Hello,

We sell gadgets through electronics shops. We want a mini camera quadcopter with propeller guards for people who have never flown. They start it from the palm, film themselves and their friends indoors or in the garden, and catch it again. We plan 200,000 a year. The craft, without its handset, should cost no more than US$24 at the factory.

Ready to fly, it must fit a case pocket of 210 × 180 × 55 mm and weigh no more than 160 g. One charge should give 0.16 h of hover. It should hold its place in a light breeze and work in air up to 35 °C. People will carry spare batteries, so a change must take seconds and no tools. The battery charges within three hours from the 5 V micro USB lead that we already pack. The motors should last 200 charges.

The camera is full HD and streams to a phone over WiFi. On command from our 2.4 GHz handset it must look anywhere from straight up to straight down, and make a quarter turn in two seconds or less. The picture must not rattle.

Hands come close to this product. A palm that presses on top with 5 N must not touch a turning blade, and a 12 mm fingertip should not reach one from above. The guards must come off without tools for cleaning. The craft should survive a 1 m fall onto a hard floor.

We also want coloured light round each rotor. On top there should be a power button, one more button and four status lamps.

Please tell us plainly where you can't meet a point.

The designer's answer:

**What 0.16 hours of hover asks for**

Mass, pocket and flight time pull against each other, so I start with the rotors. I aim at 120 g but size the lift for 140 g, or 35 g a rotor, because small parts always add up to more than hoped.

A 62 mm propeller needs about 2.8 mN m at 13,100 rpm for that. This is 0.0028 × 1,372 = 3.8 W at the shaft, or 15.4 W for four. With the losses and the electronics I budget 29.5 W. A 45 mm propeller would make a smaller craft, but shaft power rises as the diameter falls: 15.4 × 62/45 = 21 W, so about 35 W in all. A 75 mm propeller would save power, but with the same body between the ducts it adds 26 mm to my 185 mm width, and 211 mm misses the pocket. I stay at 62 mm.

The flight takes 29.5 × 0.16 = 4.7 Wh at 140 g. With all its parts the craft comes to about 152 g, which takes 29.5 × (152/140)^1.5 = 33.4 W, or 5.3 Wh. A cell of 1,350 mAh holds only 5.0 Wh. So I take one lithium polymer cell of 3.7 V and 1,600 mAh, which holds 5.9 Wh, weighs 30.5 g and is 11.5 mm thick. With the 45 mm propeller it would last only 5.9/(35 × 1.13) = 0.15 h. Two smaller cells in series would halve the current, but to charge them from 5 V takes a step-up converter and balancing. The price aim settles it: one cell. Hover draws 33.4/3.7 = 9 A. The controller holds the peak to 19 A, because cell and contacts bear 20 A.

Two hundred charges are 32 hours of running. Small brushed motors are cheaper, but their brushes rarely last that long, so I buy brushless motors of size 1103, 9,000 rpm a volt. They give 1.06 mN m an ampere and may run at 3.5 mN m continuously, against 2.8 in hover at 140 g and 3.0 at 152. At 16,800 rpm and 4.6 mN m each rotor lifts about 57 g, since thrust grows with the square of the speed. Four lift 228 g, 1.5 times the 152 g, which leaves something for a breeze.

**Four ducts and a narrow body**

With the rotors 76 mm apart both ways, the rings would meet on the centre line and the body would have to lie over the discs. So I spread them to 104 mm across and keep 76 mm lengthwise. The body then stands between the ducts, with the battery low down, the flight board above it and the camera in the nose. The duct's wall is about 1.5 mm from the blade tips.

One lower frame carries everything: four ring-shaped troughs, the battery bay, and four motor pads on three struts each. Two struts are 2.4 mm wide and 2.2 mm high, widening to 4 mm at their roots. The third is a 5.4 mm channel with the motor's wires in it. I estimate that a motor's base reaches 95 °C in a long climb, still to be tested. That is too near the softening point of ABS, so the frame is PC-ABS. The upper shell stays away from the motors and is ABS.

Each trough holds a bought strip of 14 coloured lamps. A milky polycarbonate ring covers it and forms the outer part of the duct.

At 200,000 a year every plastic piece with depth is injection moulded; only the badge and a foam pad are die cut. The price aim shapes the tools. The frame's six battery hooks are formed through slots in the belly, so they need no slides. One guard fits both sides when turned half round, so it needs one mould. Thread-forming screws in plain bosses save inserts.

**A camera that turns half a circle**

One tilt axis is enough, since the craft itself turns left and right. A second axis would add another servo to the price. The head is 20 mm wide and turns on two trunnions in a nose liner. At its worst angle it sweeps 12.1 mm behind the pivot, where the liner leaves 12.9.

I would like the servo directly on the axis, but its body and output stand 20 mm deep and the nose has only 9 mm beside the head. So it sits behind the head, 23 mm from the pivot. Two equal gears over that distance would have a tip radius of 12 mm, and would reach z = 17 where the nose floor's top is at 19.4. Three gears of module 0.5 with 18, 28 and 18 teeth fit, and keep the ratio at 1 to 1. The pinion and the camera gear are acetal and the idler is nylon, so unlike plastics run together.

Gears and pivots have play, which would show in the picture. A torsion spring of 0.3 mm stainless wire loads the head one way with 1.2 to 3.1 mN m over the whole range. The head's own weight can oppose it with only about 0.2. The drive is rated at 8 mN m and 60 °/s, so a quarter turn takes 1.5 s. The camera's lead leaves through the hollow trunnion, and a loop in the head takes the twist.

**Hands, walls and floors**

The guards are lattice domes of glass-filled polypropylene, which is stiff and takes up hardly any water. Each spans two rotors and snaps under the frame's rims with four clips. A tongue in a slot keeps it from sliding off them. Three hoops over each rotor leave gaps of 10 mm. The bars are 1.3 mm wide but 3 mm deep, which makes them (3/1.3)³ = 12 times as stiff as square ones. The large hoop stands 3.9 mm above the blades. Toward the body the guard has no rim, so two spokes a rotor rest on the shell there.

A foot stands under each motor. In a hard landing the struts give 0.8 mm, then four bumpers under the belly take the body's weight. With rigid ends, the thin struts see 3 × 2,300 × 2.2 × 0.8/26² = 18 MPa at that point. The upper edges of the wire channel see about 28, against some 55 that PC-ABS bears.

**Wires, closing up, opening again**

The flight board carries the four motor drives, so each motor's three wires run along its channel strut to a plug at the waist. Ribs in the channel pinch them. Slots in belly and waist and an inlet behind the camera let air past the drives, and a 16 × 68 mm window cools the battery.

Strips, rings, motors, sensor, video module and flight board go onto the frame from above. Head, gears, spring and servo are built into the liner as one unit, which drops onto two pins. Keys, panel and key board go into the shell. A flat cable folds away as the shell closes, and six screws from below hold it. Then come propellers, guards and battery.

The battery slides in at the tail with two latches, and the user squeezes two pads to pull it out. It has its own charger and USB socket, so a spare charges on its own.

**Against the email**

- Pocket: met. 185 mm wide and 49 high; 157 long, or 160 with the camera at its worst angle. Your pocket has 210, 55 and 180, so the soft legs may add at most 6 mm of height.
- Mass: an estimated 149 g without cables, and about 152 with them. That is over my own aim of 120 and only 8 under your limit, and the legs and grille named below must come out of those 8; to be weighed.
- Hover, 0.16 h: 5.9/33.4 = 0.18 h at 152 g, if the cell gives all its charge, less what the hoops' drag takes. A cell of 1,350 mAh would give only 5.0/33.4 = 0.15 h. The margin is thin; to be tested.
- Breeze and 35 °C air: to be tested. At 152 g the rotors lift 228/152 = 1.5 times the weight.
- Battery change: met. The user squeezes two pads, pulls the pack out over 82 mm and pushes the next one in, which takes seconds and no tools.
- Guards off without tools: the clips' catches are square, so a fingernail has to pull each one outward; to be tested.
- Charging: 1.6/0.67 = 2.4 h plus the slow end, about 2.9 h; to be tested.
- Motor life: to be tested.
- WiFi video and handset link: full HD camera, WiFi module and 2.4 GHz radio are fitted; the links are to be tested.
- Camera range and speed: met, ±90° and 1.5 s against your 2. Steady picture: to be tested.
- Palm at 5 N: with bars 2.1 mm deep and a large hoop of 23 mm in radius, I estimate 5.6 N before the hoop touches a blade. That is too close for a hand, so the bars are 3 mm deep. The fingertip asks for a wider large hoop, 28.7 mm in radius and 3.9 mm above the blades. Toward the body it has no rim and would hang by its bars' twist, which the depth stiffens only about 1.7 times: 5.6 × 1.7 × (23/28.7)³ × 3.9/4.4 = 4.3 N. The spokes that rest on the shell there cut the hoop's free arc from 147° to 100°, which makes it about 4.3 × (147/100)³ = 14 N. They hold less firmly than the rim does; to be tested.
- 12 mm fingertip: met by the sums. Two hoops would leave gaps of 13.5 to 15.8 mm and let it through. So each rotor has three, at the cost of airflow and mass, the smallest 10.8 mm inside; within the rim's 39.4 mm radius that leaves gaps of (39.4 − 5.4 − 3 × 1.3)/3 = 10 mm. A round fingertip sinks 6 − √(6² − 5²) = 2.7 mm between the hoops and 6 − √(6² − 5.4²) = 3.4 mm into the smallest, and the blades lie 7 to 9 mm below the guard's top. Outside the large hoop it comes to rest on the lit ring, about 2.5 mm clear of the blade tips. A finger that pushes hard and spreads the bars is to be tested.
- Start and catch by hand: open. From below only three struts cross each disc, so a finger can reach the blades. The frame needs a grille there, and its mass and drag have to be worked out before release; it draws on the same 8 g as the legs.
- 1 m fall: missed on one corner. It brings 0.15 × 9.8 × 1 = 1.5 J, and a strut can break. The feet must move from the motors to soft legs under the rings' outer edges, and the belly's bumpers must get shorter, or they stop the craft after 0.8 mm and the motors' own mass still bends the struts. The legs' travel has to be worked out and drop-tested, and the start from the palm tried on the belly, since the legs stand wider than a hand.
- Lights: met in part. The lit ring covers 223° of each duct, and the body takes up the rest. Is that enough for you?
- Buttons and lamps: the buttons are met, with a power key and one more key. The four lamps have their light wells, but still have to be drawn on the key board.
- Price: not costed. Parts, moulds and assembly have to be added up against your US$24 before release. The single cell, single tilt axis, shared guard mould, slide-free hooks and thread-forming screws serve it.

There is no emergency switch. The controller stops the motors on command, and pulling the battery cuts all power.

**Feet that break struts**

The model below still has its feet under the motors and the long bumpers. They hold up its release until the soft legs are worked out and have passed the fall.

design.py (build123d, millimetres) builds the pieces and their assembly, and ends with product, the parts list, where each made piece names the folder of its shop programs. Its other words: bodies: what moves as one, the first standing still; joins: how the copies of a body hold; joints: a tree, each at 0 in the pose drawn; after: joints that move first; couples: gears, screws, belts and cables; followers: pushed along until they touch; springs: their two ends; cables: drawn only; order: each copy with the way it comes from, and how far; show: about six seconds of the product at work; comes_out: pulls right out; limbs: a latch, tab or flap that bends as part of its piece; yearly: how many are made in a year; spec: the ratings, loads, sizes and flows of such a product; drives: what moves each axis; tools: tool points with their payload; balances: it walks, flies, swims or balances. Part 1 of 3:

FILE: design.py
"""Mini camera quadcopter with four lit rings, clip-on guards and a tilting camera.

The nose points to -y and +x is the craft's left. Airframe pieces are built in the craft's own frame.
"""
import math
from functools import cache

from build123d import *


DRAFT = 1
SLIM_DRAFT = 0.6  # ribs, bosses and bores
WALL = 1.0
PLAY = 0.1
LEAD_IN = 0.3

# Rotors and rings
ROTOR_X, ROTOR_Y = 52, 38
CORNERS = {"front left": (1, -1), "front right": (-1, -1), "rear right": (-1, 1), "rear left": (1, 1)}
BORE_R, RING_R = 32.4, 39.3
DECK_Z, FLANGE_Z, SEAM_Z, RING_TOP, WEB_TOP = 18.4, 21.6, 23.8, 25, 25.15
FLOOR_Z = DECK_Z + WALL
STEP_R = 37.3  # outside of the trough that holds the light strip
FRAME_BORE_R = 33.85
LIT_R = 38.45  # the light ring stops short of the frame's lip, over which the guard clips
RING_FROM, RING_TO = -96, 127  # the lit arc of the rear left ring, from the waist round to the tail
STRIP_H, STRIP_T = 2.7, 1.0

# Upper shell. Rows: y, height of the back, half its width, foot of the flank (x, z), bulge of the flank, blend into the web, crown
BACK = [
    (-80, 38.2, 13.8, 19.4, 25.2, 0.7, 1, 0.7),
    (-72, 42.0, 13.7, 19.4, 25.2, 0.7, 1, 0.7),
    (-62, 45.0, 13.6, 19.2, 25.2, 0.7, 1, 0.7),
    (-50, 47.3, 13.5, 19.1, 25.2, 0.8, 1, 0.7),
    (-36, 48.7, 13.4, 19.4, 25.2, 0.9, 1, 0.7),
    (-28, 48.9, 13.3, 18.6, 27, -0.4, 1.5, 0.7),
    (-14, 48.4, 13.3, 19.0, 29.5, -0.6, 3, 0.7),
    (2, 46.3, 13.3, 19.4, 30.5, -0.5, 3.5, 0.7),
    (20, 43.1, 13.2, 19.0, 29, -0.4, 3, 0.7),
    (40, 38.9, 13.1, 18.2, 26.3, -0.2, 1.4, 0.6),
    (60, 34.0, 13.0, 17.1, 25.2, 0.2, 0.9, 0.4),
    (76, 29.7, 12.9, 16.3, 25.2, 0.2, 0.7, 0.4),
]
# The webs are thick enough to fill, which lifts them a little over the rings
SECTION_STEP, BACK_EDGE, BACK_WALL, WEB_WALL, SKIRT_WALL, WING_X = 4, 1.4, 1.1, 1.45, 1.2, 49
NOSE = [(19.5, -72), (22, -75.8), (25, -77.8), (28, -78.5), (32, -78.2), (36, -76.8), (40, -73.8), (44, -68.5), (48, -62)]  # z, y of the cheek's tip
CHEEK_X, CHEEK_TIP_X, CHEEK_Y, CHEEK_WIDEST_Z = 19.4, 15.0, -52, 27
TAIL = [(SEAM_Z, 0), (27, 0.2), (30, 0.9), (34, 3)]  # z, how far the tail has drawn in
TAIL_X, TAIL_Y, WEB_REAR_Y = 16.7, 74, 66.5
OPENING_X, OPENING_Y, OPENING_R, LINER_WALL = 11.7, -50.3, 4.2, 1.3
INLET_Z, INLET_W, INLET_H = 33.8, 10, 2
PANEL_W, PANEL_L, PANEL_Y, PANEL_R, PANEL_T, PANEL_FLOOR = 21.4, 35, -30.7, 4.5, 1.1, 1.4
PANEL_KEY_W, PANEL_KEY_L, PANEL_KEY_Y, PANEL_KEY_R, PANEL_COLLAR_Z = 12, 7, -43.1, 1.8, 45
POWER_KEY_D, POWER_KEY_Y, POWER_COLLAR_Z = 10.6, 2.5, 43.4
KEY_PLAY, KEY_TRAVEL, KEY_TAB, COLLAR = 0.2, 0.25, 1.2, 1.65
KEY_LIFT = 0.3  # free play over the flange, so that no tolerance holds a switch down
BADGE_W, BADGE_L, BADGE_Y, BADGE_R, BADGE_T = 14.6, 6, 64.2, 2, 0.25
LAMPS = [(side * 5.3, y) for side in (-1, 1) for y in (-32.3, -22.4)]
LAMP_D = 3.6  # light wells under the panel's icons
GUIDE_X, GUIDE_YS = 6, (60, 63, 71.8)  # ribs that lead the pack from the mouth down to the hooks: their end, the ramp's foot and its top

# Screws: thread-forming, in bosses
SCREW_D, PILOT_D, CLEAR_D, BOSS_D = 1.7, 1.35, 1.9, 3.6
SMALL_SCREW_D, SMALL_PILOT_D, SMALL_CLEAR_D, SMALL_BOSS_D = 1.4, 1.1, 1.6, 3.2
NOSE_SCREWS, EAR_T = [(side * 16.9, -56.5) for side in (-1, 1)], 1.1
SHELL_SCREWS = [(side * x, y) for x, y in ((38, 0), (21, 60.5)) for side in (-1, 1)]

# Lower frame
BELLY_Z, BELLY_X, BELLY_FRONT, BELLY_REAR, BELLY_RAKE = 5.5, 15.15, -50, 69.5, 7
BAY_X = BELLY_X - WALL
WAIST_X = 45
PAD_Z, PAD_T, PAD_R, FOOT_D, SPOT_FACE = 7.3, 1.2, 7.8, 4.4, 0.2
BUMPERS, BUMPER_GAP = [(side * 10.8, end * ROTOR_Y) for side in (-1, 1) for end in (-1, 1)], 0.8
STRUT_W, STRUT_H, CHANNEL_W, CHANNEL_H = 2.4, 2.2, 5.4, 2.8
STRUT_ROOT_W, STRUT_BLEND = 4, 5.5
CHANNEL_SLOTS, CHANNEL_SLOT_W = ((15, 17.5), (23.5, 27.5)), 1.3
STRUT_ANGLES, CHANNEL_ANGLE = (0, 120), 240  # on the rear left ring
STRUT_END_R, STRUT_END_Z = 33.5, 16.1
PHASE_WIRE_D, GRIP_RS, GRIP_GAP = 0.9, (13, 21, 29), 2.5  # ribs that pinch the three phase wires in the channel
LIGHT_LEAD_D, LEAD_CLIP_AT = 1.1, (38.5, 3.75)  # two posts pinch each light lead beside the shell's boss
HOOK_YS, HOOK_L, HOOK_TIP_X, HOOK_POST_X = (-4.5, 25, 51), 2.5, 12.8, 16.2  # hold the battery down
HOOK_PLAY, HOOK_RAMP, HOOK_RISE = 0.2, 2.5, 0.7
VENT_YS, VENT_XS, VENT_W, VENT_L = (-24, -21, -18), (20, 23, 26), 1.4, 16  # in the belly, and in the waist beside the drives
BAY_WINDOW_W, BAY_WINDOW_L = 16, 68  # lets the outside air cool the pack under its cell
LINER_PIN_X, LINER_PIN_H = 13.6, 2.1  # pins that locate the nose liner by its ears

# Guard
GUARD_R, GUARD_BAR, GUARD_DEPTH = 40.5, 1.3, 3
GUARD_TOP, GUARD_FALL = 33.8, 5.6  # the dome's height, and its fall to the waist
HOOP_RS, SPOKE_ANGLES = (6.05, 17.35, 28.65), (117, 45, -56, -96)  # no gap lets a 12 mm fingertip through
GUARD_RESTS = ((140, 38.5, 25.3), (240, 37.2, 26.45))  # spokes that rest on the shell: angle, end, underside just over the web
RIM_Z, RIM_TOP = 22.5, 25.4
BRIDGE_FROM, BRIDGE_TO, BRIDGE_W = 47.2, 71.2, 3.4
CLIP_ANGLES, CLIP_SPAN, CLIP_BARB, CLIP_PLAY = (104, -8), 13, 0.8, 0.2
TONGUE_X, TONGUE_L, TONGUE_T, TONGUE_Z = 50.5, 3, 1, 19.6  # under the bridge, in a slot of the frame: the guard can't slide off its clips

# Motor, size 1103: four M2 holes on a 9 mm circle, 1.5 mm shaft
MOTOR_Z = PAD_Z + PAD_T
MOTOR_D, MOTOR_H, MOTOR_BASE_H, MOTOR_PCD, MOTOR_SCREW_D = 13.6, 8.2, 2.2, 9, 2
STATOR_D, STATOR_H, SHAFT_D, SHAFT_L = 11, 3, 1.5, 6.6

# Propeller. Rows: radius, leading edge (y, z), trailing edge (y, z), camber, thickness; z from the hub's seat
PROP_Z = MOTOR_Z + MOTOR_H
PROP_R, BLADES = 31, 3
HUB_D, HUB_H, HUB_T, NECK_D, HUB_HOLE_D, HUB_HOLE_R = 11.4, 8, 3.8, 5, 1.4, 3.7
BLADE = [
    (4.0, 2.7, 7.3, -2.7, 4.9, 0.1, 1.2),
    (9.5, 5.8, 7.7, -5.4, 2.2, 0.6, 1.1),
    (15.0, 7.0, 7.7, -6.6, 1.3, 0.9, 1.0),
    (20.5, 6.4, 7.4, -6.4, 1.7, 0.8, 0.9),
    (26.0, 5.4, 6.9, -5.8, 2.4, 0.6, 0.8),
    (31.5, 4.1, 6.2, -4.9, 3.1, 0.3, 0.75),
]
BLADE_EDGE = 0.75
PROP_GRIP, PROP_TIGHT = 1.5, 0.04  # the bore is tight only at the shaft's end, so that about 40 N pull the propeller off
PROP_ANGLES = {"front left": 0, "front right": 92, "rear right": 0, "rear left": 0}

# Camera head, about its pivot
PIVOT_Y, PIVOT_Z = -64.5, 29
HEAD_W, HEAD_H, HEAD_BEVEL, HEAD_WALL = 20, 21.6, (3.1, 4.2), 1.1
HEAD_SPLIT, HEAD_FRONT, HEAD_REAR, HEAD_BACK = -3.5, -7.2, 5.8, 9.6
BARREL_D, BARREL_FROM, LENS_Y = 18.6, -9.8, -14.2
BEZEL_D, BEZEL_Y, WINDOW_D, WINDOW_T, LENS_D = 18, -13, 12.6, 1.15, 6.2
MODULE_Y, MODULE_L, MODULE_W, HOLDER_W = -9, 4.3, 11, 8.5
CLOCK_RIB_Z, CLOCK_PLAY = 3.4, 0.03  # four ribs hold the module's square holder level within half a degree
TRUNNION_D, PEG_W, BUSH_D, BUSH_BORE, SOCKET_X = 4, 2.6, 3.4, 1.8, 7.6
# The camera's lead is laid in sideways with its plug on: through slots in the head and the liner, and a slit in the trunnion that it snaps through
CAMERA_LEAD_D, LEAD_SLOT, LEAD_SLIT = 1.0, 1.2, 0.9

# Tilt drive: servo, pinion, idler and camera gear in the left cheek
MODULE, PINION_TEETH, IDLER_TEETH, BACKLASH = 0.5, 18, 28, 0.08
GEAR_X, GEAR_W, IDLER_PIN_D, PIVOT_PLAY = 12.1, 2.3, 3.2, 0.12
GATE_WELL_R, GATE_WELL = 3, 0.4  # the small gears' gates lie sunk in their faces
END_PLAY, KEEPER_GAP, KEEPER_T = 0.15, 0.3, 1.3  # ribs of the shell keep gear, pinion and trunnion from working loose
IDLER_HUB_R, IDLER_RIM_R, IDLER_WELL = 2.9, 5.1, 1.1
GEAR_STEP = MODULE * (PINION_TEETH + IDLER_TEETH) / 2
IDLER_Y, SERVO_Y = PIVOT_Y + GEAR_STEP, PIVOT_Y + 2 * GEAR_STEP
SERVO_X, SERVO_L, SERVO_W, SERVO_AXIS, SERVO_DOWN, SERVO_UP = 7.5, 16.2, 8.3, 4.1, 13, 4.2
SERVO_EARS = (-6.2, 14.2)
SPLINE_D, SPLINE_FLATS = 3, 2.3

# Tilt spring, on the cable trunnion's drum. It turns the lens down with 1.2 to 3.1 mN m over the whole range, against 0.2 of the head's weight,
# so that every tooth and pivot stays on one side of its play
SPRING_WIRE, SPRING_R, SPRING_PITCH, SPRING_SWEEP, SPRING_PRELOAD = 0.3, 3.5, 0.33, 2055, 200
SPRING_LEG, SPRING_HOOK_R, SPRING_HOOK_L, SPRING_TANG_R, SPRING_TANG = 6.5, 0.95, 1.2, 0.5, 1
DRUM_D = 6

# Battery pack
PACK_Z, PACK_H, PACK_X, PACK_FRONT, PACK_REAR = BELLY_Z + WALL, 14.6, 13.85, -11, 57.5
PACK_TOP = PACK_Z + PACK_H
CELL_W, CELL_L, CELL_T, CELL_Y, TAB_X, TAB_W = 25, 51, 11.5, 30.5, 3.2, 5
THERMISTOR_X, THERMISTOR_W = -8.4, 1.4
LATCH_Y, LATCH_BARB, LATCH_T, LATCH_END, LATCH_PAD, LATCH_LIP, LATCH_FALL = 68.1, 0.95, 1.5, 78, 1.2, 1.3, 5
TAIL_PLATE_X = PACK_X + LATCH_PAD - LATCH_T - 1.6
LUG_X, LUG_L = 15.05, 5  # lugs on the lid's nose pass over the bay's walls, and meet them at the mouth if the pack is upside down
RIDGE_W, RIDGE_H = 0.4, 0.25  # the lid's energy director
CHARGE_RIB_X, CHARGE_LAMP_AT, CHARGE_LAMP_D = 6.9, (10, -7.6), 2
CHARGE_BOARD_W, CHARGE_BOARD_L, CHARGE_BOARD_Z = 24.8, 13.4, 15.6
CHARGE_BOARD_Y = PACK_FRONT + WALL + 0.25 + CHARGE_BOARD_L / 2
POWER_W, POWER_H, POWER_L, BLADE_PITCH = 11, 3.3, 6, 5.4
USB_W, USB_H, USB_L, USB_Y = 7.5, 2.6, 5, -2

# Boards
BOARD_T = 0.8
BOARD_Z, BOARD_X, BOARD_FRONT, BOARD_REAR = 23.2, 16, -24, 47
BOARD_WAIST_X = 17.4
MOTOR_MOUTH_X, MOUTH_X, MOUTH_Y = BOARD_WAIST_X - 0.7, BOARD_WAIST_X - 1, BOARD_FRONT + 1
BOARD_SCREWS = [(side * 18.2, end * 18) for side in (-1, 1) for end in (-1, 1)]
BOARD_EAR_D = 5.6
KEY_BOARD_Z, KEY_BOARD_W, KEY_BOARD_FRONT, KEY_BOARD_REAR = 37, 18, -48.5, 8
KEY_BOARD_SCREWS = [(0, -35.6), (0, -6.8)]
SWITCH_W, SWITCH_H, SWITCH_BODY_H, SWITCH_BUTTON_D, SWITCH_SPAN = 6, 4.3, 3.5, 3.5, 9
SWITCH_TOP = KEY_BOARD_Z + BOARD_T + SWITCH_H
VIDEO_Z, VIDEO_Y, VIDEO_W, VIDEO_L = 14.6, -33.5, 26, 22
VIDEO_SCREWS = [(side * 10.4, VIDEO_Y) for side in (-1, 1)]
CAMERA_SOCKET_AT, CAMERA_SOCKET_H, CAMERA_PLUG = (-8.8, -7.8), 3.4, (4.2, 1.6, 3)  # top entry, on the video module; the plug's width, thickness and length
FLOW_Y, FLOW_W, FLOW_L, FLOW_LENS_D = -34, 12, 12, 5
BAROMETER_AT, BAROMETER_H, FOAM_W, FOAM_R, FOAM_T = (-10.5, 26), 0.95, 6, 1, 3
# Wire-to-board connectors, Molex Pico-Lock for the motors and JST SH for the rest: ways, pitch, width, depth, height
CONNECTORS = {"motor": (3, 2.0, 10, 7.6, 2), "three": (3, 1.0, 5, 4.3, 2.9), "four": (4, 1.0, 6, 4.3, 2.9), "eight": (8, 1.0, 10, 4.3, 2.9)}
CONNECTOR_NAMES = {"motor": "Motor", "three": "Three-way", "four": "Four-way", "eight": "Eight-way"}
PLUG_OUT = 1.8
# Sockets on the flight board: kind, middle of the mouth, turn about z from facing the nose, 1 on top or -1 below
SOCKETS = {
    **{name: ("motor", (side * MOTOR_MOUTH_X, end * 9.6), side * 90, 1) for name, (side, end) in CORNERS.items()},
    "left lights": ("three", (MOUTH_X, 0), 90, 1), "right lights": ("three", (-MOUTH_X, 0), -90, 1), "servo": ("three", (-10.5, MOUTH_Y), 0, 1),
    "flow": ("four", (-10.3, MOUTH_Y), 0, -1), "video": ("four", (10.3, MOUTH_Y), 0, -1), "keys": ("eight", (0, 21), 0, 1),
}
KEY_SOCKET_Y = -16
BLADE_PIN_Y, BLADE_PIN_D, ANTENNA_AT = -17.5, 1.7, (11, 44.5)

BASE = (Align.CENTER, Align.CENTER, Align.MIN)


# ---------------------------------------------------------------- shapes that many pieces use


def lean(height, angle=DRAFT):
    return abs(height) * math.tan(math.radians(angle))


def polar(r, angle, about=(0, 0)):
    return about[0] + r * math.cos(math.radians(angle)), about[1] + r * math.sin(math.radians(angle))


def rotor_centres():
    return [(side * ROTOR_X, end * ROTOR_Y) for side, end in CORNERS.values()]


def smooth(rows, at):
    """The row at this place, on curves that pass through the given rows and never overshoot them."""
    rates = [[(v - u) / (b[0] - a[0]) for u, v in zip(a, b)] for a, b in zip(rows, rows[1:])]
    slopes = [rates[0], *([2 * p * q / (p + q) if p * q > 0 else 0 for p, q in zip(a, b)] for a, b in zip(rates, rates[1:])), rates[-1]]
    k = max([0] + [i for i, row in enumerate(rows[:-1]) if row[0] <= at])
    step = rows[k + 1][0] - rows[k][0]
    t = (at - rows[k][0]) / step
    return [(1 + 2 * t) * (1 - t) ** 2 * a + t * (1 - t) ** 2 * step * p + t * t * (3 - 2 * t) * b + t * t * (t - 1) * step * q
            for a, b, p, q in zip(rows[k], rows[k + 1], slopes[k], slopes[k + 1])][1:]


def profile(*steps):
    """A closed face in the XY plane. A step is a corner, or a list [control point, end] for a blend to that end."""
    edges, here = [], Vector(steps[0])
    for step in (*steps[1:], steps[0]):
        points = [Vector(p) for p in (step if isinstance(step, list) else [step])]
        if (points[-1] - here).length > 1e-6:
            edges.append(Edge.make_bezier(here, *points) if len(points) > 1 else Edge.make_line(here, points[0]))
        here = points[-1]
    return Face(Wire(edges))


def both_sides(*steps, across=None):
    """A profile from its +x half and the mirror image of that; across is the control point of a blend between the last two ends."""
    ends = [step[-1] if isinstance(step, list) else step for step in steps]
    flip = lambda p: (-Vector(p).X, Vector(p).Y)
    back = [[flip(step[0]), flip(end)] if isinstance(step, list) else flip(end) for step, end in zip(steps[:0:-1], ends[-2::-1])]
    return profile(*steps, [across, flip(ends[-1])] if across else flip(ends[-1]), *back)


def level(z, face):
    return face.moved(Location((0, 0, z)))


def prism(face, z0, z1):
    return Solid.extrude(level(z0, face), (0, 0, z1 - z0))


def turned(*steps, start=0, span=360):
    """The profile (radius, z) revolved about z."""
    return Solid.revolve(Plane.XZ * profile(*steps), span, Axis.Z).rotate(Axis.Z, start)


def pin(d, tip, root, at=(0, 0), angle=SLIM_DRAFT):
    """A round boss or core pin along z, d across at its tip and drafted wider toward its root."""
    plane = Plane((*at, tip), z_dir=(0, 0, 1 if root > tip else -1))
    return Solid.make_cone(d / 2, d / 2 + lean(root - tip, angle), abs(root - tip), plane)


def rounded(w, l, r=0, at=(0, 0)):
    with BuildSketch() as sketch:
        with Locations(at):
            RectangleRounded(w, l, r) if r else Rectangle(w, l)
    return sketch.face()


def rib(w, l, tip, root, at=(0, 0), r=0, angle=SLIM_DRAFT):
    """A block along z, w x l at its tip and drafted wider toward its root."""
    grow = lean(root - tip, angle)
    return Solid.make_loft([level(tip, rounded(w, l, r, at)).outer_wire(), level(root, rounded(w + 2 * grow, l + 2 * grow, r and r + grow, at)).outer_wire()], ruled=True)


def block(x0, x1, y0, y1, z0, z1):
    return Solid.make_box(abs(x1 - x0), abs(y1 - y0), abs(z1 - z0), Plane((min(x0, x1), min(y0, y1), min(z0, z1))))


def lofted(faces, ruled=False):
    return Solid.make_loft([face.outer_wire() for face in faces], ruled)


def across(shape, y=0, z=0):
    """Lays a shape that was drawn along z along x instead, with its axis through (y, z)."""
    return shape.moved(Plane.YZ.location).moved(Location((0, y, z)))


def at_rotors(shape):
    return [shape.moved(Location(centre)) for centre in rotor_centres()]


def pair(shape):
    return [shape, shape.mirror(Plane.YZ)]


def four(shape):
    return pair(shape) + pair(shape.mirror(Plane.XZ))


# ---------------------------------------------------------------- upper shell


def back_z(y):
    return smooth(BACK, y)[0]


def back_section(y, depth):
    """Back, flanks and webs across the craft at y; depth 0 is the outside, 1 the inside of the wall."""
    top, half, foot_x, foot_z, bulge, blend, crown = smooth(BACK, y)
    top -= depth * BACK_WALL
    edge = Vector(half - 0.8 * depth, top - crown)
    steep = (foot_z - WEB_TOP) / 12  # a sloping web needs less height for the same wall
    foot = Vector(foot_x - 0.9 * depth, foot_z - (WEB_WALL - steep) * depth)
    tip = Vector(WING_X, WEB_TOP - WEB_WALL * depth)
    waist = (edge + foot) / 2 + Vector(2 * bulge, 0)
    sag = Vector(foot.X + 13, tip.Y)
    toward = lambda a, b, far: tuple(a + (b - a).normalized() * far)[:2]
    crest = Vector(0, top + crown)
    shoulder = toward(edge, crest, BACK_EDGE)
    face = both_sides((WING_X, DECK_Z - 2), tuple(tip)[:2], [sag, toward(foot, sag, blend)], [foot, toward(foot, waist, blend)],
                      [waist, toward(edge, waist, BACK_EDGE)], [edge, shoulder], across=(0, 2 * top - shoulder[1]))
    return Plane.XZ.offset(-y) * face


@cache
def back_body(depth=0):
    return lofted([back_section(y, depth) for y in range(BACK[0][0], BACK[-1][0] + 1, SECTION_STEP)])


def back_layer(y0, y1, low, high, half=12):
    """A layer that follows the back from y0 to y1, between two heights above it."""
    faces = []
    for k in range(7):
        y = y0 + (y1 - y0) * k / 6
        top, width, *_, crown = smooth(BACK, y)
        fall = crown * (half / width) ** 2
        faces.append(Plane.XZ.offset(-y) * profile((half, top + low - fall), (half, top + high - fall), [(0, top + high + fall), (-half, top + high - fall)],
                                                   (-half, top + low - fall), [(0, top + low + fall), (half, top + low - fall)]))
    return lofted(faces)


def cheek_outline(tip_y, inset):
    side, tip_x = CHEEK_X - inset, CHEEK_TIP_X - inset
    crease = max(-64.5, tip_y + 5)
    return both_sides((side, CHEEK_Y), (side, crease), (tip_x + 0.3, tip_y + 1.6), [(tip_x - 0.2, tip_y), (tip_x - 2.6, tip_y)])


@cache
def nose_body():
    heights = [NOSE[0][0] + (NOSE[-1][0] - NOSE[0][0]) * k / 11 for k in range(12)]
    return lofted([level(z, cheek_outline(smooth(NOSE, z)[0], 0.009 * (z - CHEEK_WIDEST_Z) ** 2)) for z in heights])


def cheek_room(inset=0):
    """The room in the nose; it narrows upward."""
    outline = lambda less, tip: both_sides((17.8 - less, CHEEK_Y + 2), (17.8 - less, -61), (16.9 - less, -65.5 + less), (13.6 - less, tip + less))
    return lofted([level(z, outline(inset + less, tip)) for z, less, tip in ((DECK_Z - 3, -0.05, -74), (35, 0.2, -74), (42, 0.3, -69), (50, 0.4, -67))], ruled=True)


def tail_outline(inset, front=58):
    side, end = TAIL_X - inset, TAIL_Y - inset
    return both_sides((side, front), (side, WEB_REAR_Y - inset), [(side - 0.3, end - 2.2), (side - 5.7, end - 1.2)], across=(0, end + 1.2))


def web_outline():
    """The webs between fuselage and rings, up to the seams with the light rings."""
    rear, front = (ROTOR_X, ROTOR_Y), (ROTOR_X, -ROTOR_Y)
    waist = (ROTOR_X + ROTOR_Y / math.tan(math.radians(-RING_FROM)), 0)
    tangent = lambda angle, centre: polar(RING_R / math.cos(math.radians(3)), angle, centre)
    return both_sides((17.5, -64.6), [(21.6, -62.4), polar(RING_R, -RING_TO - 6, front)], [tangent(-RING_TO - 3, front), polar(RING_R, -RING_TO, front)],
                      front, waist, rear, polar(RING_R, RING_TO, rear), [(22.5, 65), (TAIL_X - 1, WEB_REAR_Y + 1)])


def bore(wall=0.0, low=DECK_Z - 4):
    """The duct through the shell, opening upward; with a wall, the outside of its skirt."""
    r = BORE_R + wall
    return turned((0, low), (r - 0.4, low), (r + 0.25, 20.5), [(r + 0.5, 22.6), (r + 1.3, 24.4 - 0.3 * wall)], [(r + 1.65, 25.2 - 0.3 * wall), (r + 1.7, 26.3)], (r + 1.95, 36), (0, 36))


@cache
def shell_hull():
    skirt = turned((BORE_R - 1, DECK_Z), (BORE_R + 2.9, DECK_Z), (BORE_R + 2.9, SEAM_Z + 0.5), (BORE_R - 1, SEAM_Z + 0.5), start=RING_TO + 0.3, span=359.4 + RING_FROM - RING_TO)
    with BuildPart() as plan:
        add(prism(web_outline(), SEAM_Z, 52))
        add(four(skirt.moved(Location((ROTOR_X, ROTOR_Y)))))
        add(nose_body())
        add(lofted([level(z, tail_outline(inset)) for z, inset in TAIL]))
    with BuildPart() as hull:
        add(back_body())
        add(plan.part, mode=Mode.INTERSECT)
        add(at_rotors(bore()), mode=Mode.SUBTRACT)
    return hull.part


@cache
def shell_room(depth=1):
    with BuildPart() as end_walls:
        add(block(-CHEEK_X - PLAY, CHEEK_X + PLAY, -90, CHEEK_Y + PLAY, 16, 49))
        add(block(-TAIL_X - 0.6, TAIL_X + 0.6, WEB_REAR_Y - 1.5, 90, 16, 49))
        add(cheek_room(depth - 1), mode=Mode.SUBTRACT)
        add(lofted([level(z, tail_outline(depth * inset)) for z, inset in ((15, 1), (24, 1.3), (35, 2.8))], ruled=True), mode=Mode.SUBTRACT)
    with BuildPart() as room:
        add(back_body(depth))
        add(end_walls.part, mode=Mode.SUBTRACT)
        add(at_rotors(bore(SKIRT_WALL * depth)), mode=Mode.SUBTRACT)
    return room.part


def nose_opening():
    outline = lambda more: rounded(2 * (OPENING_X + more), 40, OPENING_R + more, (0, OPENING_Y + more - 20))
    return lofted([level(z, outline(PLAY + lean(z - CHEEK_WIDEST_Z, SLIM_DRAFT))) for z in (15, CHEEK_WIDEST_Z, 52)], ruled=True)


def panel_layer(low, high, more=0):
    layer = back_layer(PANEL_Y - PANEL_L / 2 - 2, PANEL_Y + PANEL_L / 2 + 2, low, high, 12.4)
    return layer & prism(rounded(PANEL_W + 2 * more, PANEL_L + 2 * more, PANEL_R + more, (0, PANEL_Y)), 40, 55)


def badge_plane():
    """The floor of the badge's recess."""
    slope = (back_z(BADGE_Y + 1) - back_z(BADGE_Y - 1)) / 2
    return Plane((0, BADGE_Y, back_z(BADGE_Y) - 0.3), x_dir=(1, 0, 0), z_dir=(0, -slope, 1))


def panel_key_hole():
    return rib(PANEL_KEY_W + 2 * KEY_PLAY, PANEL_KEY_L + 2 * KEY_PLAY, 52, 42, (0, PANEL_KEY_Y), PANEL_KEY_R + KEY_PLAY)


def power_key_hole():
    return pin(POWER_KEY_D + 2 * KEY_PLAY, 48, 41, (0, POWER_KEY_Y))


def keeper(side, face_x, y, width):
    """A rib that hangs beside the outer face of a pressed piece of the tilt drive, with a lead-in at its tip."""
    near, tip = face_x + KEEPER_GAP, PIVOT_Z - 3
    lead_in = profile((side * (near - 1), tip - 1), (side * (near + 1.2), tip - 1), (side * (near - 1), tip + 3.4))
    return rib(width, KEEPER_T, tip, 46, (side * (near + width / 2), y)) - Plane.XZ.offset(-y) * prism(lead_in, -KEEPER_T, KEEPER_T)


def pack_guides():
    end, foot, top = GUIDE_YS
    low = PACK_TOP + HOOK_PLAY + PLAY
    side = profile((end - 0.3, 40), (end, low), (foot, low), (top, SEAM_Z + 0.05), (top + 1, SEAM_Z + 0.05), (top + 1, SEAM_Z + 2), (top - 3, 40))
    return pair((rib(1.2, 30, low - 1, 41, (GUIDE_X, foot)) & across(prism(side, 0, TAIL_X))) & back_body(0.5))


def make_upper_shell():
    board_top = KEY_BOARD_Z + BOARD_T
    with BuildPart() as nose_bosses:
        add([pin(BOSS_D, FLOOR_Z + EAR_T, 40, at) for at in NOSE_SCREWS])
        add([keeper(1, GEAR_X + GEAR_W, PIVOT_Y + 1.6, 4), keeper(-1, GEAR_X + GEAR_W, PIVOT_Y - 2, 4)])
        add(back_body(0.5), mode=Mode.INTERSECT)
        add(cheek_room(-0.5), mode=Mode.INTERSECT)
    with BuildPart() as shell:
        add(shell_hull())
        add(shell_room(), mode=Mode.SUBTRACT)
        add(nose_opening(), mode=Mode.SUBTRACT)
        # Bosses for the frame and the key board, key collars and light wells
        add(nose_bosses.part)
        add(keeper(1, GEAR_X + GEAR_W, SERVO_Y + 2.5, 2.4) & back_body(0.5))
        add(pack_guides())
        add(panel_layer(-PANEL_T - PANEL_FLOOR, -0.6, PLAY + WALL))
        add(badge_plane() * prism(rounded(BADGE_W + 2, BADGE_L + 2, BADGE_R + 1), -BACK_WALL, -0.6))
        add([pin(BOSS_D, FLOOR_Z, RING_TOP - 0.3 + 0.7 * (y == 0), (x, y)) for x, y in SHELL_SCREWS])
        add([pin(BOSS_D, board_top, back_z(y) - 0.7, (x, y)) for x, y in KEY_BOARD_SCREWS])
        add([pin(LAMP_D + 2 * SKIRT_WALL, board_top + 3, back_z(y) - 1.5, (x, y)) for x, y in LAMPS])
        add(rib(PANEL_KEY_W + 2 * COLLAR, PANEL_KEY_L + 2 * COLLAR, PANEL_COLLAR_Z, back_z(PANEL_KEY_Y) - 1.2, (0, PANEL_KEY_Y), PANEL_KEY_R + COLLAR))
        add(pin(POWER_KEY_D + 2 * COLLAR, POWER_COLLAR_Z, 48, (0, POWER_KEY_Y)) & back_layer(-6, 11, -8, -0.6))
        add([pin(PILOT_D, 26.5, DECK_Z, at) for at in NOSE_SCREWS], mode=Mode.SUBTRACT)
        add([pin(PILOT_D, RING_TOP - WALL, DECK_Z, at) for at in SHELL_SCREWS], mode=Mode.SUBTRACT)
        add([pin(SMALL_PILOT_D, board_top + 7.5, board_top - 1, at) for at in KEY_BOARD_SCREWS], mode=Mode.SUBTRACT)
        add([pin(LAMP_D, 50, board_top, at) for at in LAMPS], mode=Mode.SUBTRACT)
        # Recesses for the panel and the badge, holes for the keys
        add(panel_layer(-PANEL_T - 0.05, 2, PLAY), mode=Mode.SUBTRACT)
        add([panel_key_hole(), power_key_hole()], mode=Mode.SUBTRACT)
        add(rib(3, KEY_TAB + 2 * PLAY, POWER_COLLAR_Z + KEY_TAB, POWER_COLLAR_Z - 1, (POWER_KEY_D / 2 + 0.7, POWER_KEY_Y)), mode=Mode.SUBTRACT)
        add(badge_plane() * prism(rounded(BADGE_W + 0.3, BADGE_L + 0.3, BADGE_R + 0.15), 0, 2), mode=Mode.SUBTRACT)
    return shell.part


def make_icon_panel():
    """Smoked, so that the four lamps shine through it."""
    with BuildPart() as panel:
        add(panel_layer(-PANEL_T, 0))
        add(panel_key_hole(), mode=Mode.SUBTRACT)
    return panel.part


def make_tail_badge():
    with BuildPart() as badge:
        with BuildSketch():
            RectangleRounded(BADGE_W, BADGE_L, BADGE_R)
        extrude(amount=BADGE_T)
    return badge.part


def make_panel_key():
    """Its flange lies under the shell's collar, and its stem stands on the switch."""
    at, seat = (0, PANEL_KEY_Y), PANEL_COLLAR_Z - KEY_LIFT
    layer = lambda high: back_layer(PANEL_KEY_Y - 6, PANEL_KEY_Y + 6, -8, high)
    with BuildPart() as key:
        add(rib(PANEL_KEY_W, PANEL_KEY_L, 50, seat, at, PANEL_KEY_R) & layer(0.25))
        add(prism(rounded(PANEL_KEY_W + 1.8, PANEL_KEY_L + 1.8, PANEL_KEY_R + 0.9, at), seat - WALL, seat))
        add(rib(PANEL_KEY_W - 2.1, PANEL_KEY_L - 2.1, 50, seat - 2, at, 0.8) & layer(0.25 - WALL), mode=Mode.SUBTRACT)
        add(pin(2, SWITCH_TOP, back_z(PANEL_KEY_Y) - 0.3, at))
    return key.part


def make_power_key():
    at, seat = (0, POWER_KEY_Y), POWER_COLLAR_Z - KEY_LIFT
    layer = lambda low, high: back_layer(POWER_KEY_Y - 8, POWER_KEY_Y + 8, low, high)
    with BuildSketch() as mark:  # the moulded power mark, by which a finger finds the key
        with Locations(at):
            Circle(4.1)
            Circle(3.5, mode=Mode.SUBTRACT)
            with Locations((0, -4)):
                Rectangle(3, 3, mode=Mode.SUBTRACT)
            with Locations((0, -0.8)):
                SlotOverall(4.6, 0.6, rotation=90)
    with BuildPart() as key:
        add(pin(POWER_KEY_D, 48, seat, at) & layer(-8, 0.05))
        with Locations((*at, seat - WALL)):
            Cylinder(POWER_KEY_D / 2 + 0.9, WALL, align=BASE)
        add(rib(1.2, KEY_TAB, seat + KEY_TAB, seat - 0.1, (POWER_KEY_D / 2 + 0.2, POWER_KEY_Y)))  # keeps it from turning
        add(pin(POWER_KEY_D - 2.1, 48, seat - 2, at) & layer(-8, -1.15), mode=Mode.SUBTRACT)
        add(pin(2, SWITCH_TOP, back_z(POWER_KEY_Y) - 0.6, at))
        add([prism(face, 44, 49) & layer(-0.15, 1) for face in mark.faces()], mode=Mode.SUBTRACT)
    return key.part


# ---------------------------------------------------------------- lower frame, light rings and guards


def trough(inset):
    """A ring of the frame, filled: inset 0 is its outside, WALL its inside."""
    floor, flange, top = DECK_Z + inset, FLANGE_Z + inset, SEAM_Z + 2 * inset
    return turned((0, floor), (STEP_R - 0.6 - 0.6 * inset, floor), [(STEP_R - 0.1 - inset, floor), (STEP_R - 0.1 - inset, floor + 0.6 - 0.3 * inset)],
                  (STEP_R - inset, flange - 0.3), [(STEP_R - inset, flange), (STEP_R + 0.3 - inset, flange)], (RING_R - 0.05 - inset, flange), (RING_R - inset, top), (0, top))


def belly(inset):
    low, high = BELLY_Z + inset, FLOOR_Z - 0.3 + inset
    outline = lambda x, front: both_sides((x - 4, front), [(x, front), (x, front + 4)], (x, BELLY_REAR + 4))
    with BuildPart() as tub:
        add(lofted([level(low, outline(BELLY_X - inset, BELLY_FRONT + BELLY_RAKE + 0.6 * inset)),
                    level(high, outline(BELLY_X - inset + lean(high - low), BELLY_FRONT + 0.6 * inset))], ruled=True))
        fillet(tub.edges().group_by(Axis.Z)[0].filter_by(lambda e: e.center().Y < BELLY_REAR), 1.6 - inset)
    return tub.part


def deck(inset):
    """The rooms under the webs: at the waist, and in the gussets between the tail and the rear rings."""
    waist = lambda less: both_sides((21, CHEEK_Y + less - 2 * inset), (WAIST_X - less, -20), (WAIST_X - less, 20), (32, 60), (25.6 - less / 2, WEB_REAR_Y + 0.8 - less),
                                    [(21.5, WEB_REAR_Y - 0.5 - less), (TAIL_X - 1, WEB_REAR_Y + 0.9 - less)])
    low, high = DECK_Z + inset, SEAM_Z + 2 * inset
    return lofted([level(low, waist(inset + lean(high - low))), level(high, waist(inset))], ruled=True)


def strut_z(r):
    """Underside of a strut at this radius."""
    return PAD_Z + (STRUT_END_Z - PAD_Z) * (r - PAD_R + 1) / (STRUT_END_R - PAD_R + 1)


def strut_section(r, width, low, high, flare=-0.1):
    return Plane.YZ.offset(r) * both_sides((width / 2, strut_z(r) + low), (width / 2 + flare, strut_z(r) + high))


def strut(width, low, high, r0, r1, angle, flare=-0.1):
    """A bar from the motor pad up to the ring, between two heights above the struts' underside."""
    return lofted([strut_section(r, width, low, high, flare) for r in (r0, r1)], ruled=True).rotate(Axis.Z, angle)


def blended_strut(angle):
    """A thin strut, which widens into the pad and into the ring."""
    blend = [(share * STRUT_BLEND, STRUT_W + (STRUT_ROOT_W - STRUT_W) * (1 - share) ** 2) for share in (0, 0.4, 1)]
    rows = [(PAD_R - 1 + far, width) for far, width in blend] + [(FRAME_BORE_R - far, width) for far, width in blend[::-1]]
    return lofted([strut_section(r, width, 0, STRUT_H) for r, width in rows], ruled=True).rotate(Axis.Z, angle)


def foot(tip, root):
    return turned((0, tip), (FOOT_D / 2 - 1.1, tip), [(FOOT_D / 2 - 0.5, tip), (FOOT_D / 2 - 0.45, tip + 0.6)], (FOOT_D / 2, root), (0, root))


def foot_core(tip, root):
    return pin(1.6, tip + 1.6, root + 2.2, angle=3)


def channel_room():
    with BuildPart() as room:
        add(strut(CHANNEL_W - 2.2, WALL + 0.05, 5, PAD_R - 0.8, STEP_R + 0.6, CHANNEL_ANGLE, flare=0.15))
        add([block(r, r + WALL, side * GRIP_GAP / 2, side * CHANNEL_W, 0, SEAM_Z).rotate(Axis.Z, CHANNEL_ANGLE) for r in GRIP_RS for side in (-1, 1)], mode=Mode.SUBTRACT)
    return room.part


@cache
def motor_mount():
    """Pad, foot and three struts of the rear left rotor, about its axis."""
    with BuildPart() as mount:
        add([blended_strut(angle) for angle in STRUT_ANGLES])
        add([strut(STRUT_ROOT_W, 0, 3, FRAME_BORE_R, STEP_R - 0.8, angle, flare=0.05) for angle in STRUT_ANGLES])
        add(strut(CHANNEL_W, 0, CHANNEL_H, PAD_R - 1, FRAME_BORE_R - PLAY, CHANNEL_ANGLE))
        add(strut(CHANNEL_W, 0, CHANNEL_H, FRAME_BORE_R - PLAY, STEP_R + 1.6, CHANNEL_ANGLE, flare=0.05))
        split(bisect_by=Plane.XY.offset(FLOOR_Z - 0.2), keep=Keep.BOTTOM)
        add([block(*ends, -CHANNEL_SLOT_W / 2, CHANNEL_SLOT_W / 2, 0, SEAM_Z).rotate(Axis.Z, CHANNEL_ANGLE) for ends in CHANNEL_SLOTS], mode=Mode.SUBTRACT)
        with Locations((0, 0, MOTOR_Z)):
            Cylinder(MOTOR_D / 2 + 0.3, 5, align=BASE, mode=Mode.SUBTRACT)
        with Locations((0, 0, PAD_Z)):
            Cylinder(PAD_R, PAD_T, align=BASE)
        add(foot(0, PAD_Z))
        add(foot_core(0, PAD_Z), mode=Mode.SUBTRACT)
        with Locations((0, 0, PAD_Z)):
            with PolarLocations(MOTOR_PCD / 2, 2, CHANNEL_ANGLE + 90):
                Cylinder(MOTOR_SCREW_D / 2 + PLAY, 3 * PAD_T, mode=Mode.SUBTRACT)
                Cylinder(MOTOR_SCREW_D + PLAY, 2 * SPOT_FACE, mode=Mode.SUBTRACT)
    return mount.part


def hook_side(y, above, low, more=0):
    """A hook from the side, up to this height above its underside: level, then a ramp that rises toward the tail."""
    front, knee, z = y - HOOK_L / 2 - more, y + HOOK_L / 2, PACK_TOP + HOOK_PLAY + above
    rear, rise = knee + HOOK_RAMP + more, HOOK_RISE * (1 + more / HOOK_RAMP)
    return profile((front, low), (rear, low), (rear, z + rise), (knee, z), (front, z))


def hook_windows():
    """Slots in the belly through which the mould forms the battery hooks; they vent the bay too."""
    slot = lambda y: rib(HOOK_POST_X - HOOK_TIP_X + 0.2, HOOK_L + HOOK_RAMP + 0.2, SEAM_Z, BELLY_Z - 2, ((HOOK_POST_X + HOOK_TIP_X) / 2 - 0.1, y + HOOK_RAMP / 2))
    return [window for y in HOOK_YS for window in pair(slot(y) & across(prism(hook_side(y, 0, 0, 1), 0, WAIST_X)))]


def bay_mouth():
    """It is wider at the top, for the pack's lugs."""
    return rib(2 * BAY_X + 0.3, 20, FLOOR_Z - 2, SEAM_Z + 2, (0, BELLY_REAR)) + rib(2 * LUG_X + 0.8, 20, FLOOR_Z + 0.2, SEAM_Z + 2, (0, BELLY_REAR - 0.2))


def latch_grooves():
    return pair(rib(2, 4.6, PACK_Z + 0.6, SEAM_Z + 1, (BAY_X + LATCH_BARB - 1, LATCH_Y - 2.25)))


def make_lower_frame():
    rear_left = Location((ROTOR_X, ROTOR_Y))
    with BuildPart() as frame:
        add(at_rotors(trough(0)))
        add(deck(0))
        add(belly(0))
        add(pair(rib(2.4, 9, BELLY_Z + 0.3, SEAM_Z, (BELLY_X - 0.1, BELLY_REAR - 3.5), 0.5, DRAFT)))  # latch housings
        add(at_rotors(trough(WALL)), mode=Mode.SUBTRACT)
        add(deck(WALL), mode=Mode.SUBTRACT)
        add(rib(2 * (CHEEK_X + PLAY), 40, FLOOR_Z, 30, (0, CHEEK_Y - 19)), mode=Mode.SUBTRACT)
        # Floors of the cheeks, round the camera's opening
        with BuildSketch(Plane.XY.offset(DECK_Z)):
            add(both_sides((18.4, CHEEK_Y + 3), (18.4, -61), (17.3, -66), (14.8, -72)))
            add(rounded(2 * (OPENING_X - 1.1), 40, OPENING_R - 1, (0, OPENING_Y - LINER_WALL - 20)), mode=Mode.SUBTRACT)
        extrude(amount=WALL)
        add(four(motor_mount().moved(rear_left)))
        with Locations(*[(x, y, DECK_Z - PLAY) for x, y in rotor_centres()]):
            Cylinder(FRAME_BORE_R, 10, align=BASE, mode=Mode.SUBTRACT)
        add(four(channel_room().moved(rear_left)), mode=Mode.SUBTRACT)
        # Battery bay with its hooks, latch grooves and buttressed stops
        add(belly(WALL), mode=Mode.SUBTRACT)
        add([bay_mouth(), *latch_grooves()], mode=Mode.SUBTRACT)
        add(across(prism(profile((BELLY_REAR, SEAM_Z), (BELLY_REAR - lean(SEAM_Z), 0), (80, 0), (80, SEAM_Z)), -20, 20)), mode=Mode.SUBTRACT)
        hook_front = profile((HOOK_POST_X + 1.1, FLOOR_Z - 1), (HOOK_POST_X + 1.04, SEAM_Z), (HOOK_TIP_X, SEAM_Z), (HOOK_TIP_X, FLOOR_Z - 1))
        for y in HOOK_YS:
            add(pair(across(prism(hook_side(y, WALL, FLOOR_Z - 0.2), 0, WAIST_X)) & Plane.XZ * prism(hook_front, -TAIL_Y, TAIL_Y)))
        add(hook_windows(), mode=Mode.SUBTRACT)
        add(pair(rib(3.6, 1, PACK_Z + 5, PACK_Z - 0.2, (BAY_X - 1.3, PACK_FRONT - 0.6))))
        add(pair(rib(WALL, 6, PACK_Z + 4.8, PACK_Z - 0.2, (BAY_X - 2.4, PACK_FRONT - 3.6))))
        # Bosses for the flight board and the video module, seat of the flow sensor, vents
        add([pin(BOSS_D, BOARD_Z, FLOOR_Z - 0.2, at) for at in BOARD_SCREWS])
        add([pin(BOSS_D, VIDEO_Z, PACK_Z - 0.2, at) for at in VIDEO_SCREWS])
        add([pin(SMALL_PILOT_D, FLOOR_Z - 0.05, BOARD_Z + 1, at) for at in BOARD_SCREWS], mode=Mode.SUBTRACT)
        add([pin(SMALL_PILOT_D, PACK_Z + 1, VIDEO_Z + 1, at) for at in VIDEO_SCREWS], mode=Mode.SUBTRACT)
        add(pair(rib(WALL, FLOW_L - 4, PACK_Z + 3, PACK_Z - 0.2, (FLOW_W / 2 + 0.65, FLOW_Y))))
        with Locations((0, FLOW_Y, BELLY_Z)):
            Cylinder(FLOW_LENS_D / 2 + PLAY, 3 * WALL, mode=Mode.SUBTRACT)
        with BuildSketch(Plane.XY.offset(BELLY_Z)):
            with Locations(*[(0, y) for y in VENT_YS]):
                SlotOverall(VENT_L, VENT_W)
            with Locations((0, PACK_FRONT + 5 + BAY_WINDOW_L / 2)):
                RectangleRounded(BAY_WINDOW_W, BAY_WINDOW_L, 4)
        extrude(amount=WALL, mode=Mode.SUBTRACT)
        with BuildSketch(Plane.XY.offset(DECK_Z)):
            with Locations(*[(side * x, 0) for side in (-1, 1) for x in VENT_XS]):
                SlotOverall(VENT_L, VENT_W, rotation=90)
        extrude(amount=WALL, mode=Mode.SUBTRACT)
        # Bumpers, pins for the nose liner, clips for the light leads, slots for the guards' tongues
        add([foot(BUMPER_GAP, BELLY_Z).moved(Location(at)) for at in BUMPERS])
        add([foot_core(BUMPER_GAP, BELLY_Z).moved(Location(at)) for at in BUMPERS], mode=Mode.SUBTRACT)
        pin_r, pin_top = (CLEAR_D - PLAY) / 2, FLOOR_Z + LINER_PIN_H
        liner_pin = turned((0, FLOOR_Z), (pin_r, FLOOR_Z), (pin_r, pin_top - 0.8), (pin_r - 0.4, pin_top), (0, pin_top))
        add(pair(liner_pin.moved(Location((LINER_PIN_X, NOSE_SCREWS[0][1])))))
        for side in (-1, 1):
            add(four(rib(2, 0.9, FLOOR_Z + 2.6, FLOOR_Z - 0.2, (LEAD_CLIP_AT[0], LEAD_CLIP_AT[1] + side * (LIGHT_LEAD_D + 0.9) / 2))))
        add(pair(prism(rounded(TONGUE_L + 2 * PLAY, TONGUE_T + 2 * PLAY, 0, (TONGUE_X, 0)), DECK_Z, SEAM_Z)), mode=Mode.SUBTRACT)
        with Locations(*[(x, y, DECK_Z) for x, y in NOSE_SCREWS + SHELL_SCREWS]):
            Cylinder(CLEAR_D / 2, WALL, align=BASE, mode=Mode.SUBTRACT)
    return frame.part


def make_light_ring_a():
    """The lit arc of the rear left ring, about its rotor; it also fits the front right."""
    under, spigot = SEAM_Z, FLANGE_Z + WALL + 0.05
    with BuildPart() as ring:
        add(turned((BORE_R, DECK_Z), (BORE_R + 0.25, 20.5), [(BORE_R + 0.9, 24.7), (BORE_R + 4.6, RING_TOP)], (LIT_R - 0.3, RING_TOP), [(LIT_R, RING_TOP), (LIT_R, RING_TOP - 0.3)],
                   (LIT_R, under), (RING_R - 1.1, under), (RING_R - 1.15, spigot), (RING_R - 2.2, spigot), (RING_R - 2.25, under + 0.1),
                   [(BORE_R + 1.75, under - 0.05), (BORE_R + 1.3, 20.4)], (BORE_R + 1.05, DECK_Z), start=RING_FROM + 0.2, span=RING_TO - RING_FROM - 0.4))
        add(block(-50, 50, -50, -ROTOR_Y + 0.05, 0, 30), mode=Mode.SUBTRACT)
        add(block(-50, TONGUE_X + TONGUE_L / 2 + 0.3 - ROTOR_X, -50, 1.3 - ROTOR_Y, 0, 30), mode=Mode.SUBTRACT)  # notch for the guard's tongue, under the bridge
    return ring.part


def make_light_ring_b():
    with BuildPart() as ring:
        add(make_light_ring_a())
        mirror(about=Plane.XZ, mode=Mode.REPLACE)
    return ring.part


def make_light_strip():
    """A flexible strip stuck round the trough's wall, its lamps facing the duct; symmetric about +x."""
    span, r, low = RING_TO - RING_FROM - 8, STEP_R - WALL - 0.1, FLOOR_Z + 0.3
    with BuildPart() as strip:
        add(turned((r - 0.3, low), (r, low), (r + 0.1, low + STRIP_H), (r - 0.2, low + STRIP_H), start=-span / 2, span=span))
        with Locations((0, 0, low + STRIP_H / 2)):
            with PolarLocations(r - STRIP_T / 2 - 0.1, 14, -span / 2 + 4, span - 8, endpoint=True):
                Box(STRIP_T - 0.2, 2, 2)
    return strip.part


def guard_z(r):
    return GUARD_TOP - GUARD_FALL * (r / ROTOR_Y) ** 2


def guard_clips(*steps):
    return [turned(*steps, start=angle - CLIP_SPAN / 2, span=CLIP_SPAN) for angle in CLIP_ANGLES]

def make_guard():
    """One side's guard over both its rotors; the origin lies midway between them. Glass-filled PP, which is stiff and doesn't swell in damp air."""
    knee, inner = ROTOR_Y, RING_R + 0.15
    dome = turned((4, guard_z(4)), [((4 + knee) / 2, GUARD_TOP - GUARD_FALL * 4 / knee), (knee, guard_z(knee))], [(GUARD_R - 0.1, guard_z(GUARD_R)), (GUARD_R - 0.05, RIM_TOP - 0.2)],
                  (GUARD_R - 0.05, RING_TOP), (knee, RING_TOP), (knee - 2, guard_z(knee - 2) - GUARD_DEPTH),
                  [((2 + knee) / 2, GUARD_TOP - GUARD_DEPTH - GUARD_FALL * 4 * (knee - 2) / knee**2), (4, guard_z(4) - GUARD_DEPTH)])
    with BuildSketch() as lattice:
        for angle, inside in [(a, HOOP_RS[0]) for a in SPOKE_ANGLES] + [(a, HOOP_RS[1]) for a, *_ in GUARD_RESTS]:
            with Locations(polar((inside + GUARD_R + 1) / 2, angle)):
                Rectangle(GUARD_R + 1 - inside, GUARD_BAR, rotation=angle)
        for r in HOOP_RS:
            add(Face(Wire.make_circle(r + GUARD_BAR / 2), [Wire.make_circle(r - GUARD_BAR / 2)]))
        fillet(lattice.vertices().filter_by(lambda v: HOOP_RS[0] < math.hypot(v.X, v.Y) < GUARD_R), 0.7)
    with BuildPart() as cage:
        extrude(lattice.sketch, amount=40)
        add(dome, mode=Mode.INTERSECT)
        for angle, tip, under in GUARD_RESTS:
            add(turned((BORE_R, 20), (GUARD_R + 2, 20), (GUARD_R + 2, 40), (tip, 40), (tip, under), (BORE_R, under), start=angle - 10, span=20), mode=Mode.SUBTRACT)
        add(turned((inner + 0.05, RIM_Z), (GUARD_R - 0.05, RIM_Z), (GUARD_R, RIM_TOP - 0.5), [(GUARD_R, RIM_TOP), (GUARD_R - 0.5, RIM_TOP)], (inner, RIM_TOP), start=-90, span=RING_TO + 90))
        catch = FLANGE_Z - CLIP_PLAY
        add(guard_clips((inner + 0.02, RIM_Z + 0.3), (inner, catch), (RING_R - CLIP_BARB, catch), (RING_R - CLIP_BARB, catch - 0.3), (inner + 0.1, catch - 1.3), (GUARD_R - 0.15, catch - 1.3), (GUARD_R - 0.08, RIM_Z + 0.3)))
        add(block(-50, 50, -50, -ROTOR_Y, 0, 40), mode=Mode.SUBTRACT)
    with BuildPart() as guard:
        add(cage.part.moved(Location((0, ROTOR_Y))))
        mirror(about=Plane.XZ)
        start, end, half = BRIDGE_FROM - ROTOR_X, BRIDGE_TO - ROTOR_X, BRIDGE_W / 2
        bridge = profile((start + 1.2, -half - 2.2), [(start + 1.6, -half), (start + 4, -half)], (end - 8, -half), [(end, -half), (end + 0.9, -6.6)], (end + 3.1, -4.5), [(end - 3.1, 0), (end + 3.1, 4.5)],
                         (end + 0.9, 6.6), [(end, half), (end - 8, half)], (start + 4, half), [(start + 1.6, half), (start + 1.2, half + 2.2)], (start, half), (start, -half))
        add(prism(bridge, RING_TOP + 0.05, guard_z(knee) - 1.1))
        add(block(start - 1, start + 1.7, -5, 5, 0, WEB_TOP + 0.05), mode=Mode.SUBTRACT)  # its inner end lies on the shell's web
        tongue = lambda z, less_l, less_t: level(z, rounded(TONGUE_L - less_l, TONGUE_T - less_t, 0, (TONGUE_X - ROTOR_X, 0)))
        add(lofted([tongue(TONGUE_Z, 1.2, 0.4), tongue(TONGUE_Z + 1, 0, 0), tongue(RING_TOP + 0.5, -0.1, -0.1)], ruled=True))
    return guard.part


# ---------------------------------------------------------------- rotors


def blade_section(row):
    r, lead_y, lead_z, trail_y, trail_z, camber, thick = row
    middle_y, middle_z = (lead_y + trail_y) / 2, (lead_z + trail_z) / 2 + 2 * camber
    edge, belly_up = BLADE_EDGE / 2, 1.2 * thick - BLADE_EDGE / 2
    return Plane.YZ.offset(r) * profile((lead_y, lead_z - edge), (lead_y, lead_z + edge), [(middle_y, middle_z + belly_up), (trail_y, trail_z + edge)],
                                        (trail_y, trail_z - edge), [(middle_y, middle_z - belly_up), (lead_y, lead_z - edge)])


@cache
def make_propeller_ccw():
    with BuildPart() as blade:
        add(lofted([blade_section(row) for row in BLADE]))
        Cylinder(PROP_R, 30, mode=Mode.INTERSECT)
    with BuildPart() as propeller:
        with PolarLocations(0, BLADES):
            add(blade.part)
        add(turned((0, HUB_H - HUB_T), (HUB_D / 2 - 0.05, HUB_H - HUB_T), (HUB_D / 2 - 0.15, HUB_H - 0.4), [(HUB_D / 2 - 0.15, HUB_H), (HUB_D / 2 - 0.55, HUB_H)], (0, HUB_H)))
        add(pin(HUB_D - 2.3, HUB_H - 1.2, 0), mode=Mode.SUBTRACT)
        add(pin(NECK_D, 0, HUB_H - 1))
        guide, tight, grip_z = (SHAFT_D + 0.03) / 2, (SHAFT_D - PROP_TIGHT) / 2, SHAFT_L - LEAD_IN - PROP_GRIP  # the shaft is 1.5 over its knurl, which is not drawn
        add(turned((0, 0), (guide + LEAD_IN, 0), (guide + 0.01, 0.4), (guide, grip_z - LEAD_IN), (tight, grip_z), (tight, HUB_H), (0, HUB_H)), mode=Mode.SUBTRACT)
        with Locations((0, 0, HUB_H)):
            with PolarLocations(HUB_HOLE_R, 2, 90):
                Cylinder(HUB_HOLE_D / 2, 3, mode=Mode.SUBTRACT)
    return propeller.part


def make_propeller_cw():
    with BuildPart() as propeller:
        add(make_propeller_ccw())
        mirror(about=Plane.XZ, mode=Mode.REPLACE)
    return propeller.part


def make_motor_stator():
    """Base, bearing tube and nine wound teeth; the leads leave at +x."""
    stack = MOTOR_BASE_H + 0.8
    with BuildPart() as stator:
        Cylinder(MOTOR_D / 2 - 0.2, MOTOR_BASE_H, align=BASE)
        Cylinder(2.3, stack + STATOR_H + 0.3, align=BASE)
        with Locations((0, 0, stack + STATOR_H / 2)):
            with PolarLocations(3.4, 9):
                Box(2.6, 1.3, STATOR_H + 0.8)
            with PolarLocations(STATOR_D / 2 - 0.55, 9):
                Box(0.6, 2.6, STATOR_H)
        Cylinder(SHAFT_D / 2 + 0.02, 20, mode=Mode.SUBTRACT)
        Cylinder(1.7, 1, align=BASE, mode=Mode.SUBTRACT)
        with PolarLocations(MOTOR_PCD / 2, 4):
            Cylinder(MOTOR_SCREW_D / 2, MOTOR_BASE_H, align=BASE, mode=Mode.SUBTRACT)
    return stator.part


def make_motor_bell():
    """Bell with its magnets, and the shaft with its clip."""
    low, r = MOTOR_BASE_H + 0.4, MOTOR_D / 2
    with BuildPart() as bell:
        add(turned((0, 0.4), (1.3, 0.4), (1.3, 0.95), (SHAFT_D / 2, 0.95), (SHAFT_D / 2, MOTOR_H - 1.6), (2, MOTOR_H - 1.6), (2, MOTOR_H - 1.2), (STATOR_D / 2, MOTOR_H - 1.4), (STATOR_D / 2, low), (r, low), (r, MOTOR_H - 1.7),
                   (r - 1.2, MOTOR_H - 0.5), (NECK_D / 2, MOTOR_H), (SHAFT_D / 2, MOTOR_H), (SHAFT_D / 2, MOTOR_H + SHAFT_L - 0.3), (SHAFT_D / 2 - 0.3, MOTOR_H + SHAFT_L), (0, MOTOR_H + SHAFT_L)))
        with Locations((0, 0, MOTOR_H)):
            with PolarLocations(4, 4, 45):
                Cylinder(0.9, 3, mode=Mode.SUBTRACT)
    return bell.part


# ---------------------------------------------------------------- nose liner, camera head and tilt drive


def liner_outline(inset):
    """Open toward the nose. The back leans a little, to leave the mould sideways."""
    x, y, r = OPENING_X - inset, OPENING_Y - inset, OPENING_R - inset
    flare, slant = (0.35, 0) if inset else (0, 0.24)
    with BuildSketch() as sketch:
        Polygon((x + flare, -85), (x, y), (-x, y - slant), (-x - flare, -85), align=None)
        fillet(sketch.vertices().filter_by(lambda v: v.Y > -60), r)
    return sketch.face()
